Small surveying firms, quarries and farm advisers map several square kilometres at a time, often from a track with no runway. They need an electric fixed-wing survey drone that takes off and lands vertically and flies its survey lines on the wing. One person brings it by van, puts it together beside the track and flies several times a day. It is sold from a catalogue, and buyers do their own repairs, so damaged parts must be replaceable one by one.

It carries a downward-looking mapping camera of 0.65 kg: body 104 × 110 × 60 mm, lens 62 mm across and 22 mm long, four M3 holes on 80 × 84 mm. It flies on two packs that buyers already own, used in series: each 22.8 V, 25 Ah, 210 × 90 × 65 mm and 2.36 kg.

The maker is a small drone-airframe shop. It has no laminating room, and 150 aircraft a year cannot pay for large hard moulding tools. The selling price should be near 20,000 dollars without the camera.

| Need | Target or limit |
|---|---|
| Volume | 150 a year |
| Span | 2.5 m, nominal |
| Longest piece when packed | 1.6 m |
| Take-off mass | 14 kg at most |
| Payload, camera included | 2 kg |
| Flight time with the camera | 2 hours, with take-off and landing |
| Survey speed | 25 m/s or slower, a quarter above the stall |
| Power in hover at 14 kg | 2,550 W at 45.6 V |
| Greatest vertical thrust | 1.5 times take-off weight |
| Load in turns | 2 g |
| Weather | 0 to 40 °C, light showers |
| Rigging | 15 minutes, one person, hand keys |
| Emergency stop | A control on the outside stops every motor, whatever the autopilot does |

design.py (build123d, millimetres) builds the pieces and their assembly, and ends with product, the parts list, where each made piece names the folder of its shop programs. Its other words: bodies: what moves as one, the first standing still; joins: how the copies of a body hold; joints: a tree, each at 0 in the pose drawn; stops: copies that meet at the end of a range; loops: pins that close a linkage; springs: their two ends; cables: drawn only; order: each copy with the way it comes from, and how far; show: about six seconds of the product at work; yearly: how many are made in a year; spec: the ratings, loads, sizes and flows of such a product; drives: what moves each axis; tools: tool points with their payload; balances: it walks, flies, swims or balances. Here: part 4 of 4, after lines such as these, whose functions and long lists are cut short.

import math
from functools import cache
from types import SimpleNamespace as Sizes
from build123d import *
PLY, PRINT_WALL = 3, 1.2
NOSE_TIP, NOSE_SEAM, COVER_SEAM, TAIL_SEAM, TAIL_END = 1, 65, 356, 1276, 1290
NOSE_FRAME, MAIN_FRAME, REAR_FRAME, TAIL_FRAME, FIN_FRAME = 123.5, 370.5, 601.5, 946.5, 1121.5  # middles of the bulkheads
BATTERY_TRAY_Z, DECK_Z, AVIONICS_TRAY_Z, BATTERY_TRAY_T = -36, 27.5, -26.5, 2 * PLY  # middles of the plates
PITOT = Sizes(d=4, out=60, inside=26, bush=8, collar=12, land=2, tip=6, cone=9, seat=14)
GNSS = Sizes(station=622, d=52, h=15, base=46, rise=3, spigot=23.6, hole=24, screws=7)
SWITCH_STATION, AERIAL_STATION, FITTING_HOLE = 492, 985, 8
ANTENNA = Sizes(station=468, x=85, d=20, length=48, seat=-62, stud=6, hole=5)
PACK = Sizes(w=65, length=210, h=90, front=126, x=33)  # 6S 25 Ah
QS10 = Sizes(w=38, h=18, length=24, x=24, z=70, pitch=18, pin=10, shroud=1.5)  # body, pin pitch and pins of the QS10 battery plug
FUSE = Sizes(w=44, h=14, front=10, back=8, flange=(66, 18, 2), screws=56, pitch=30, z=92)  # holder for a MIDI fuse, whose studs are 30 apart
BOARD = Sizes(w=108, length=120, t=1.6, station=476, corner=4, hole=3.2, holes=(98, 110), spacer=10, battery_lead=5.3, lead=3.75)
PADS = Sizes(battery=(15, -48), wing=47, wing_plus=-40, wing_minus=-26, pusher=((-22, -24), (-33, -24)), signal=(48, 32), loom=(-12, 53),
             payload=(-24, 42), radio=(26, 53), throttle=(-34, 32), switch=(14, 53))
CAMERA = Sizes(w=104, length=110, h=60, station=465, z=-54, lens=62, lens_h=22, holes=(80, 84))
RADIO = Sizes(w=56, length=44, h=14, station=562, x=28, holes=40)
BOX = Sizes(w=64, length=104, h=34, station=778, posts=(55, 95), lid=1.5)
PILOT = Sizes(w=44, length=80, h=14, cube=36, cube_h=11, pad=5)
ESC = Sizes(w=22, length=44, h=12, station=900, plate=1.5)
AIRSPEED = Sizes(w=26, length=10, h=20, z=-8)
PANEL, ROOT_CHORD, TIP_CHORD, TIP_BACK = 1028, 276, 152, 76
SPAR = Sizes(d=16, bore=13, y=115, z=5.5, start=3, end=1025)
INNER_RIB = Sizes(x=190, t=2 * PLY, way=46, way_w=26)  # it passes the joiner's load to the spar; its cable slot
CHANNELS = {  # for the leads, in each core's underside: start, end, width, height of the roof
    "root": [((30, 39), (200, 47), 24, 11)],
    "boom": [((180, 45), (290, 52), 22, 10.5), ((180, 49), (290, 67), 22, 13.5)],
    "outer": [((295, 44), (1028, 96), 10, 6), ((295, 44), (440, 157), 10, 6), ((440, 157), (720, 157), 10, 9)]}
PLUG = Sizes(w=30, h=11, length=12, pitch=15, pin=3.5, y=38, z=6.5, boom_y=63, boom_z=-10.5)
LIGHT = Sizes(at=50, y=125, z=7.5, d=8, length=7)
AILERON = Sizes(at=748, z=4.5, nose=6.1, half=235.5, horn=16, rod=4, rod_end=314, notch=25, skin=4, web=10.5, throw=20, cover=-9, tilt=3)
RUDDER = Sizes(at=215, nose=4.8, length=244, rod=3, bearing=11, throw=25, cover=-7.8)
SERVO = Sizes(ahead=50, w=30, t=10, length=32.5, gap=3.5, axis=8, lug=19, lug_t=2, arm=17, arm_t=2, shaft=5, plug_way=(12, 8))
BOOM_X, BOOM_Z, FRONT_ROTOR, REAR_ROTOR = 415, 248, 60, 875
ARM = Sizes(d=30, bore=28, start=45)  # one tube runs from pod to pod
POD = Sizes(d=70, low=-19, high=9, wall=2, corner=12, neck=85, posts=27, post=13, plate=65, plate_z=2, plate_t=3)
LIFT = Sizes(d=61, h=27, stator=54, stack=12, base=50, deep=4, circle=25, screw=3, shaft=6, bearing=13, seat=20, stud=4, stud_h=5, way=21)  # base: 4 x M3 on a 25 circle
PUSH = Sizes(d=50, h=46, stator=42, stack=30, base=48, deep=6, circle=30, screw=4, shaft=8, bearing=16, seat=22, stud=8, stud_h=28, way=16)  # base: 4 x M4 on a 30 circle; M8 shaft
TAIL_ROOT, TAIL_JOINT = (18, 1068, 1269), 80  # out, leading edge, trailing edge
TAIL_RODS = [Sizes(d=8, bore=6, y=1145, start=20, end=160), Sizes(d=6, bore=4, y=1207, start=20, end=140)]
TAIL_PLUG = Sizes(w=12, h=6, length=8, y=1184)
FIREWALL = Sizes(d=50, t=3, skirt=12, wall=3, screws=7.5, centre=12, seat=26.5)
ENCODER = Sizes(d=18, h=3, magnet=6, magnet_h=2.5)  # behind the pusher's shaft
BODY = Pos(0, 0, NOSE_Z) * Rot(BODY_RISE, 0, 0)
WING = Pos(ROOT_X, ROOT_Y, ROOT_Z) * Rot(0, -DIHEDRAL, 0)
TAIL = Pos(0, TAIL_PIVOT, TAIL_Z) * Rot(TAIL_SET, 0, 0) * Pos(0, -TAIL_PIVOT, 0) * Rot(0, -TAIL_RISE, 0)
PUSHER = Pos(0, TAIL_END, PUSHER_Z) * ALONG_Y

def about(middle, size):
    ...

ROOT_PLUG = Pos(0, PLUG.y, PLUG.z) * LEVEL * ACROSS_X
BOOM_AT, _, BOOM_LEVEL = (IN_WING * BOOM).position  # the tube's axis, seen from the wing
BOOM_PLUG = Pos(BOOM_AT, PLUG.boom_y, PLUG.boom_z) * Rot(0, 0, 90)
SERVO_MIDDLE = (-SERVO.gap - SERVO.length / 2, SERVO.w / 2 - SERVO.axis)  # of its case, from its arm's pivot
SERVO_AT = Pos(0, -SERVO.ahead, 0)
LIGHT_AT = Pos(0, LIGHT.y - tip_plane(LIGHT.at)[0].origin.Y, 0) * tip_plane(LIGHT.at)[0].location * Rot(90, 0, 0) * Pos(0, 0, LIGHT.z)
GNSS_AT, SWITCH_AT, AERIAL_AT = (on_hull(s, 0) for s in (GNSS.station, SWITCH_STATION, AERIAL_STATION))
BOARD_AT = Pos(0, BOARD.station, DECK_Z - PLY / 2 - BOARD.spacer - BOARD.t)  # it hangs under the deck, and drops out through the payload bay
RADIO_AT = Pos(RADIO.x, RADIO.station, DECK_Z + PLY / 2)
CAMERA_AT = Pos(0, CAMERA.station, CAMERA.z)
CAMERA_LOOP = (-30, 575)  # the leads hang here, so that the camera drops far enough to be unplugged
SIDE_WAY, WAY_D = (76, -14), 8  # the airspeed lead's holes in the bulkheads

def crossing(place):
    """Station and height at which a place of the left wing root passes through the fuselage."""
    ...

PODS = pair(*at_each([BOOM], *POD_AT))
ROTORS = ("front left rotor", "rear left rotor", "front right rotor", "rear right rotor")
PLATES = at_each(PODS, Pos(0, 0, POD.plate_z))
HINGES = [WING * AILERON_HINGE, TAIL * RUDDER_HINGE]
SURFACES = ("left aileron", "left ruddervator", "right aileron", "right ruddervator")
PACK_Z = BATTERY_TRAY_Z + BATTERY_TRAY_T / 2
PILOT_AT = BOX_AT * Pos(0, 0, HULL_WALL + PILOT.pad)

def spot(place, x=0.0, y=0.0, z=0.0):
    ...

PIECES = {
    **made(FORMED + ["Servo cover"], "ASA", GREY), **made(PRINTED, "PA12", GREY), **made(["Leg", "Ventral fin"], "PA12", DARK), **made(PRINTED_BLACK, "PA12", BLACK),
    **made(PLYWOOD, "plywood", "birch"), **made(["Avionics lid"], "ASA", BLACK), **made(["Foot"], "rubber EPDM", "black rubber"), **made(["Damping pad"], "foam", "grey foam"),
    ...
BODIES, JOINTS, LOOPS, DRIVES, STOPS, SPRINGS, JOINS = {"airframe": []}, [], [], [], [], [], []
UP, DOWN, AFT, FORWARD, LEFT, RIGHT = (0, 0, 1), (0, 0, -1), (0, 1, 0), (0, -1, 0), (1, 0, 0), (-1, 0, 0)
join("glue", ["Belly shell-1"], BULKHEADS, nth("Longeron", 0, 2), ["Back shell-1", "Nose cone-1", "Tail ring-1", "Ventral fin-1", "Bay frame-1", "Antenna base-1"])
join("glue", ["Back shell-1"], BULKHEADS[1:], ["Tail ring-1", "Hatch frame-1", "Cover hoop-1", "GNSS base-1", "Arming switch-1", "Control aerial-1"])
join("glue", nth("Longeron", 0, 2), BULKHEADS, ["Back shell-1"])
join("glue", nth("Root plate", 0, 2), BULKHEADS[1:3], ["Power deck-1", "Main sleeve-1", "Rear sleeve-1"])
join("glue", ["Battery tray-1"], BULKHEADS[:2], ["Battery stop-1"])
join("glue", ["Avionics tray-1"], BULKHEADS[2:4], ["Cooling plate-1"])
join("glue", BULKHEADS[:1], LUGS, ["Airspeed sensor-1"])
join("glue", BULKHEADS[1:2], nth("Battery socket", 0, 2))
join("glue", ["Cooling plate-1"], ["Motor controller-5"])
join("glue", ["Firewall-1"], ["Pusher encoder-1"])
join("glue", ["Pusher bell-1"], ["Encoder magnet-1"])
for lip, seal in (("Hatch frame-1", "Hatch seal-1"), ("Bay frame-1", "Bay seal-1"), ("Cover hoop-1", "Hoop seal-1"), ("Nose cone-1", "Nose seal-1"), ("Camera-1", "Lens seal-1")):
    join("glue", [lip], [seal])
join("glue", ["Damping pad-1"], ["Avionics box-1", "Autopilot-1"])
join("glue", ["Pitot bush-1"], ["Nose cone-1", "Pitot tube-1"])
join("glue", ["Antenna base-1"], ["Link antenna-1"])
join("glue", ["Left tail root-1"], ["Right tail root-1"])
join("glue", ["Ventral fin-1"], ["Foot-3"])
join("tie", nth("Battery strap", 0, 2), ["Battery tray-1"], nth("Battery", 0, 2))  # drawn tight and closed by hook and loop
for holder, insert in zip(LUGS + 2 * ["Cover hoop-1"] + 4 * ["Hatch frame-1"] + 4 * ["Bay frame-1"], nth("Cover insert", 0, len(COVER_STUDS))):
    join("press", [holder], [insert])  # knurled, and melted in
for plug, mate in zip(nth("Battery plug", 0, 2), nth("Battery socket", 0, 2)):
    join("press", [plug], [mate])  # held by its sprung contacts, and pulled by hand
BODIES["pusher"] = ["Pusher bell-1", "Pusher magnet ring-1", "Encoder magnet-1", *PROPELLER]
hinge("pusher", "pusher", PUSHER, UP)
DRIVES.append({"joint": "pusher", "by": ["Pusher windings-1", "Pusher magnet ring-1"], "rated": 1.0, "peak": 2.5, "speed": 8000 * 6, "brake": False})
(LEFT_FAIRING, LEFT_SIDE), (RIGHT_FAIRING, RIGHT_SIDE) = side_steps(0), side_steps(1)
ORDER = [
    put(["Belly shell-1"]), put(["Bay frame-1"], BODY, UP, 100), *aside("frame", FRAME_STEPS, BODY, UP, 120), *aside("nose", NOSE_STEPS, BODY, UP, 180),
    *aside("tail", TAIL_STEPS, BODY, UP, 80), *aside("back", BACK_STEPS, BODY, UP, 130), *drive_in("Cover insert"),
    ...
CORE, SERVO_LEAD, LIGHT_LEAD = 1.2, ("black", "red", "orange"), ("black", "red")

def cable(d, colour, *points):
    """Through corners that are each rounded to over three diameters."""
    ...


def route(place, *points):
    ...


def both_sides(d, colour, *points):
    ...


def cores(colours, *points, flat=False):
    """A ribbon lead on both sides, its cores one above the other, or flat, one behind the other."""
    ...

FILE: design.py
def cables():
    board_z, pad = BOARD_AT.position.Z + BOARD.t, lambda x, y, up=0: (x, BOARD.station + y, BOARD_AT.position.Z + BOARD.t + up)
    plug_front, socket_back, pack_top = MAIN_FRAME - 5 - QS10.length, MAIN_FRAME - 5 + QS10.length, PACK_Z + PACK.h
    inner, outer = about(QS10.x, QS10.pitch)
    pilot_z, esc_z = PILOT_AT.position.Z + PILOT.h / 2, AVIONICS_TRAY_Z + PLY / 2 + ESC.plate + ESC.h / 2
    pilot_front, pilot_back = about(BOX.station, PILOT.length)
    esc_front, esc_back = about(ESC.station, ESC.length)
    radio_z, (radio_front, radio_back) = RADIO_AT.position.Z + RADIO.h / 2, about(RADIO.station, RADIO.length)
    socket_y, socket_z = crossing(WING * ROOT_PLUG * Pos(0, 0, -25))
    camera_back, lane = CAMERA.station + CAMERA.length / 2, 22  # leads run aft so far over the board, under the sleeves
    phases = ((-1.5, -0.9), (1.5, -0.9), (0, 1.7))
    out = []

    def to_pilot(x, *points, dz=0.0):
        """On through the rear bulkhead to the autopilot's front sockets."""
        return route(BODY, *points, (x, BOX.station - 80, pilot_z + dz), (x, pilot_front, pilot_z + dz))

    # Batteries, their series link through the fuse, and the feed to the power board
    for x, colour in ((outer, "black"), (inner, "red"), (-inner, "black"), (-outer, "red")):
        out.append(cable(6.5, colour, *route(BODY, (x, plug_front - 38, pack_top), (x, plug_front - 14, QS10.z), (x, plug_front, QS10.z))))
    for hand, loop in ((1, socket_back + 22), (-1, socket_back + 31)):
        stud = -hand * FUSE.pitch / 2
        out.append(cable(6.5, "yellow", *route(BODY, (hand * outer, socket_back, QS10.z), (hand * outer, loop, QS10.z), (stud, loop, FUSE.z), (stud, MAIN_FRAME - PLY / 2 + FUSE.back, FUSE.z))))
    for hand, colour in ((1, "red"), (-1, "black")):
        x, y = hand * PADS.battery[0], PADS.battery[1]
        out.append(cable(6.5, colour, *route(BODY, (x, socket_back, QS10.z), pad(x, y, QS10.z - board_z), pad(x, y))))

    # Lift power: board, wing root, inner wing, boom plug, boom tube, controllers
    slot = INNER_RIB.way
    inner_wing = lambda y, z: [(PLUG.length, PLUG.y + y, PLUG.z + z), (INNER_RIB.x - 30, slot + y, SPAR.z + z), (INNER_RIB.x + 15, slot + y, SPAR.z + z)]

    def to_controller(k, start, x, z, end):
        """From the boom's plug along one side of the tube, past the studs, into pod k."""
        turned = 1 - 2 * k
        return [start, (BOOM_X + x / 2, start[1], BOOM_Z + z), (BOOM_X + x, start[1] - turned * 19, BOOM_Z + z),
                *route(PODS[k], (turned * x, POD.neck, z), (turned * end, ARM.start, z - 1), (turned * end, ESC.length / 2, z - 3))]

    for y, pad_y, up, colour in ((-PLUG.pitch / 2, PADS.wing_plus, 18, "red"), (PLUG.pitch / 2, PADS.wing_minus, 26, "black")):
        out += both_sides(4, colour, *route(BODY, pad(PADS.wing, pad_y), pad(PADS.wing, pad_y, up), (PADS.wing, socket_y + y, socket_z)), *route(WING * ROOT_PLUG, (y, 0, -40), (y, 0, -PLUG.length)))
        drop = BOOM_PLUG * Pos(y, 0, 0)
        out += both_sides(4, colour, *route(WING, *inner_wing(y, 0), (BOOM_AT - 22, PLUG.boom_y + y, 11), (BOOM_AT, PLUG.boom_y + y, 11)), spot(WING * drop, z=PLUG.length - 2.5))
        for k, shift in enumerate((-2.5, 2.5)):
            out += both_sides(3, colour, *to_controller(k, spot(WING * drop, shift, 0, -PLUG.length), math.copysign(7, y), -6, math.copysign(3, y)))
    for k, shift in enumerate((-1.5, 1.5)):
        out += both_sides(2, "white", *to_controller(k, spot(WING * BOOM_PLUG, shift, 0, -PLUG.length), -7, -1, 0))
    for pod in PODS:
        out += [cable(2.5, "black", *route(pod, (x, y - LIFT.way, POD.low + POD.wall + ESC.h), (x, y - LIFT.way, POD.plate_z + POD.plate_t + LIFT.deep + 0.5))) for x, y in phases]

    # Wing signals: throttles, aileron servo and light
    out += both_sides(3, "grey", *route(BODY, pad(*PADS.signal), pad(*PADS.signal, 29), (39, 470, board_z + 29), (39, 425, board_z + 29), (39, socket_y, socket_z)),
                      *route(WING * ROOT_PLUG, (0, 0, -40), (0, 0, -PLUG.length)))
    out += both_sides(2, "white", *route(WING, *inner_wing(2, 2), (BOOM_AT - 22, PLUG.boom_y, 10), (BOOM_AT, PLUG.boom_y, 10)), spot(WING * BOOM_PLUG, z=PLUG.length))
    (fork, tip_way, *_), (_, bend, *_), _ = CHANNELS["outer"]
    across = lambda share, z: (*(a + (b - a) * share for a, b in zip(fork, bend)), z)
    out += cores(SERVO_LEAD, *route(WING, *inner_wing(0, -2), (BOOM_AT - 22, 45, 3.5), (BOOM_AT + 8, 46, 3.5), across(0.12, 3.5), across(0.45, -4), across(0.78, -3.6), across(1, 3)),
                 *route(HINGES[0] * SERVO_AT, (-80, SERVO_MIDDLE[1], 0), (-SERVO.gap - SERVO.length, SERVO_MIDDLE[1], 0)), flat=True)
    out += cores(LIGHT_LEAD, *route(WING, *inner_wing(-2, 2), (BOOM_AT - 22, 43, 7), (BOOM_AT + 4, 42, 7), (BOOM_AT + 15, fork[1], 4), (*tip_way, 3.5), (PANEL + 10, tip_way[1] + 2, 3.5), (PANEL + 27, LIGHT.y, 7)),
                 *route(WING * LIGHT_AT, (-11, 0, 2.5 - LIGHT.length), (-LIGHT.d / 2, 0, 2.5 - LIGHT.length)))

    # Pusher: a twisted pair with the throttle lead beside it, low on the right side and away from the compass; phases under the tail's rod sockets; encoder over them
    for start, d, x, colour in ((PADS.pusher[0], 4, -42, "red"), (PADS.pusher[1], 4, -46, "black"), (PADS.throttle, 2, -38.5, "white")):
        turn = (x + 43) / 2
        out.append(cable(d, colour, *route(BODY, pad(*start), pad(*start, lane), pad(x, start[1] + 26, lane), (x, 602, board_z + lane), (x, 690, esc_z), (x, 838 - turn, esc_z),
                                           (x + 43, 864 - turn, esc_z), (x + 43, esc_front, esc_z))))
    for x, z in phases:
        out.append(cable(2.8, "black", *route(BODY, (2 * x, esc_back, esc_z + 2 + z), (2 * x, 935, esc_z + 2 + z), (x, 985, z - 14)), *route(PUSHER, (x, PUSH.way - z, -40), (x, PUSH.way - z, PUSH.deep + 0.5))))
    out.append(cable(2, "grey", *route(BODY, (0, esc_back, esc_z + 5.5), (0, 935, esc_z + 8), (0, 985, -4)), *route(PUSHER, (0, 0, -200), (0, 0, -FIREWALL.t - ENCODER.h))))

    # Tail servos
    out += cores(SERVO_LEAD, *route(BODY, (14, pilot_back, pilot_z), (14, 840, pilot_z), (14, 880, 2), (10, 1090, -10), (10, 1160, -10)),
                 *route(TAIL, (8, TAIL_PLUG.y, 0), (TAIL_JOINT - TAIL_PLUG.length, TAIL_PLUG.y, 0)))
    out += cores(SERVO_LEAD, *route(TAIL, (TAIL_JOINT + TAIL_PLUG.length, TAIL_PLUG.y, 0), (TAIL_RODS[1].end + 5, TAIL_PLUG.y, 0)),
                 *route(HINGES[1] * SERVO_AT, (-52, SERVO_MIDDLE[1], 0), (-SERVO.gap - SERVO.length, SERVO_MIDDLE[1], 0)))

    # Camera: power from the board; trigger and exposure pulse to the autopilot; Ethernet, for video and pictures, to the radio
    low, (loop_x, loop_y) = CAMERA.z + 10, CAMERA_LOOP
    out += [
        cable(3, "black", *route(BODY, pad(*PADS.payload), pad(*PADS.payload, 18), (*CAMERA_LOOP, board_z + 18), (*CAMERA_LOOP, low), (loop_x, camera_back, low))),
        cable(3, "orange", *to_pilot(-9, (-9, camera_back, low), (-9, loop_y, low), (-9, loop_y, pilot_z + 3), (-9, 630, pilot_z + 3))),
        cable(3.5, "blue", *route(BODY, (24, camera_back, low), (24, loop_y, low), (24, loop_y, -8), (24, 616, -8), (24, 616, radio_z), (24, radio_back, radio_z)))]

    # Avionics
    sensor_front = NOSE_FRAME - PLY / 2 - AIRSPEED.length
    out += [
        cable(6, "grey", *to_pilot(-16, pad(*PADS.loom), pad(*PADS.loom, lane), (-16, 620, board_z + lane))),
        cable(2, "red", *route(BODY, pad(*PADS.radio), pad(*PADS.radio, radio_z - board_z), (PADS.radio[0], radio_front, radio_z))),
        cable(3, "grey", *to_pilot(10, (10, radio_back, radio_z), (10, 620, radio_z))),
        cable(3, "black", *to_pilot(0, (GNSS_AT * Pos(0, 0, GNSS.rise)).position, (GNSS_AT * Pos(0, 0, -60)).position)),
        cable(2, "white", *route(BODY, (SWITCH_AT * Pos(0, 0, -12)).position, (SWITCH_AT * Pos(0, 0, -28)).position, pad(*PADS.switch, 30), pad(*PADS.switch))),
        cable(2, "black", *route(BODY, (RADIO.x + 12, radio_front, radio_z), (RADIO.x + 12, radio_front - 12, radio_z), (RADIO.x + 12, 516, 54), (ANTENNA.x - 3, 492, 50), (ANTENNA.x, ANTENNA.station, 10),
                                 (ANTENNA.x, ANTENNA.station, ANTENNA.seat + 6))),
        cable(2, "black", *route(BODY, (RADIO.x + 8, radio_back, radio_z), (RADIO.x + 8, 640, radio_z), (20, 900, 20), (0, AERIAL_STATION - 4, 18), (AERIAL_AT * Pos(0, 0, -8)).position)),
        cable(3, "grey", *to_pilot(17, (AIRSPEED.w / 2, sensor_front + 4, AIRSPEED.z), (SIDE_WAY[0] - 4, sensor_front - 4, SIDE_WAY[1]), (SIDE_WAY[0] - 4, NOSE_FRAME + 15, SIDE_WAY[1]),
                                   (SIDE_WAY[0], 200, SIDE_WAY[1]), (SIDE_WAY[0], REAR_FRAME + 15, SIDE_WAY[1]), (17, BOX.station - 105, pilot_z))),
        *(cable(3, "white", *route(BODY, (x / 4, NOSE_TIP + PITOT.inside, 0), (x, 60, AIRSPEED.z), (x, sensor_front, AIRSPEED.z))) for x in (-5, 5))]  # pitot and static hoses
    return out


def spin(turns):
    return {name: 360 * turns for name in ROTORS}


def steer(roll, pitch, yaw):
    return {f"{name} servo": angle for name, angle in zip(SURFACES, (roll, pitch + yaw, roll, yaw - pitch))}


product = {
    "name": "Lift-plus-cruise VTOL survey drone, 2.5 m span",
    "yearly": 150,
    "pieces": PIECES, "bodies": BODIES, "joins": JOINS, "joints": JOINTS, "loops": LOOPS, "stops": STOPS, "springs": SPRINGS, "drives": DRIVES,
    "tools": [{"on": "Camera-1", "at": spot(BODY * CAMERA_AT, z=-CAMERA.lens_h), "payload_kg": 2}],  # the bay is rated for 2 kg in all, with the camera
    "balances": True,
    # Rails: 45.6 V (52.2 full) from the two packs in series, by 8 AWG silicone leads through the 180 A anti-spark plugs, the 150 A fuse between the packs and the
    # board's shunts: 56 A in hover, 109 A in a transition, and 213 A for seconds with all five motors at their limit, which the board bears. Pulling a plug isolates everything.
    #   45.6 V 80 A a wing, 12 AWG, then 14 AWG to each pod: lift controllers 1 to 4 (60 A, limited to 40), three phases to each lift motor.
    #   45.6 V 53 A, a twisted pair of 12 AWG: controller 5 (60 A, limited to 53), three phases of 12 AWG in PTFE (M22759/11) to the pusher, and 5 V to its encoder.
    #   Four 5 A regulators on the board, each behind a 2 A fuse of its own:
    #   5 V 0.8 A, U1: autopilot, and from it the GNSS puck and the airspeed sensor (CAN).
    #   7.4 V 3 A, U2: both ruddervator servos, through the loom, the autopilot's rail and the tail plugs.
    #   7.4 V 3 A, U3: both aileron servos, through the wing plugs.
    #   12 V 1.4 A, U4: radio; camera and each tip light through a resettable fuse.
    #   Autopilot outputs 1 to 7 run through the loom and the board to the wing plugs (two throttles and an aileron each) and the pusher; 8 and 9 to the tail.
    #   Output 10 fires the camera, whose exposure pulse comes back to a capture input for the geotags. Video and stored pictures go by Ethernet to the radio.
    #   The arming switch is the stop button: let out, it shuts a gate on the board that all five throttles pass, whatever the autopilot does.
    #   The motors have no brakes: the controllers sense and brake them through the phases. Controller 5 parks the pusher level by its encoder.
    #   On the board, camera and radio have JST XH 2 sockets with one pin-out, the arming switch a PH 2 and the pusher's throttle a PH 3: no 12 V lead fits a signal's.
    #   Heavy leads part at bullet plugs by the board and the controllers, and thin ones at latching plugs on each unit; they are drawn unbroken,
    #   untwisted and without the slack that lets the board drop out of the belly
    "cables": cables(),
    "order": ORDER,
    "show": [
        {"move": spin(4), "seconds": 1.5, "steady": True},
        {"move": {**spin(7), "pusher": 1080}, "seconds": 1.2, "steady": True},
        {"move": {"pusher": 2160, **steer(AILERON.throw, 0, RUDDER.throw)}, "seconds": 1, "steady": True},
        {"move": {"pusher": 3240, **steer(-AILERON.throw, RUDDER.throw, 0)}, "seconds": 1.2, "steady": True},
        {"move": {**spin(10), "pusher": 3960, **steer(0, 0, 0)}, "seconds": 1.2, "steady": True}],
    # The rotors hover at 7500 rpm. At 9700 rpm, 1.2 N m and 30 A each they give 232 N, 1.7 times the weight, and their cant up to 4 N m of yaw.
    # The wing has 0.53 square metres: it stalls near 17 m/s and cruises from 21, balanced at 31% of its mean chord.
    # The pusher's disc clears the floor by 66, for stones on a track; it is parked level for take-off and landing, and run up on a stand.
    "spec": {"grams": 14000, "size": [2500, None, 480], "volts": 45.6, "watts": 2550,
             "mates": [["Motor plate-1", "PCD 25"], ["Firewall-1", "PCD 30"]],
             "loads": [{"on": "Motor plate-1", "newtons": 58, "way": list(UP), "at": spot(PLATES[0], z=POD.plate_t)}]}}  # a lift rotor at full thrust
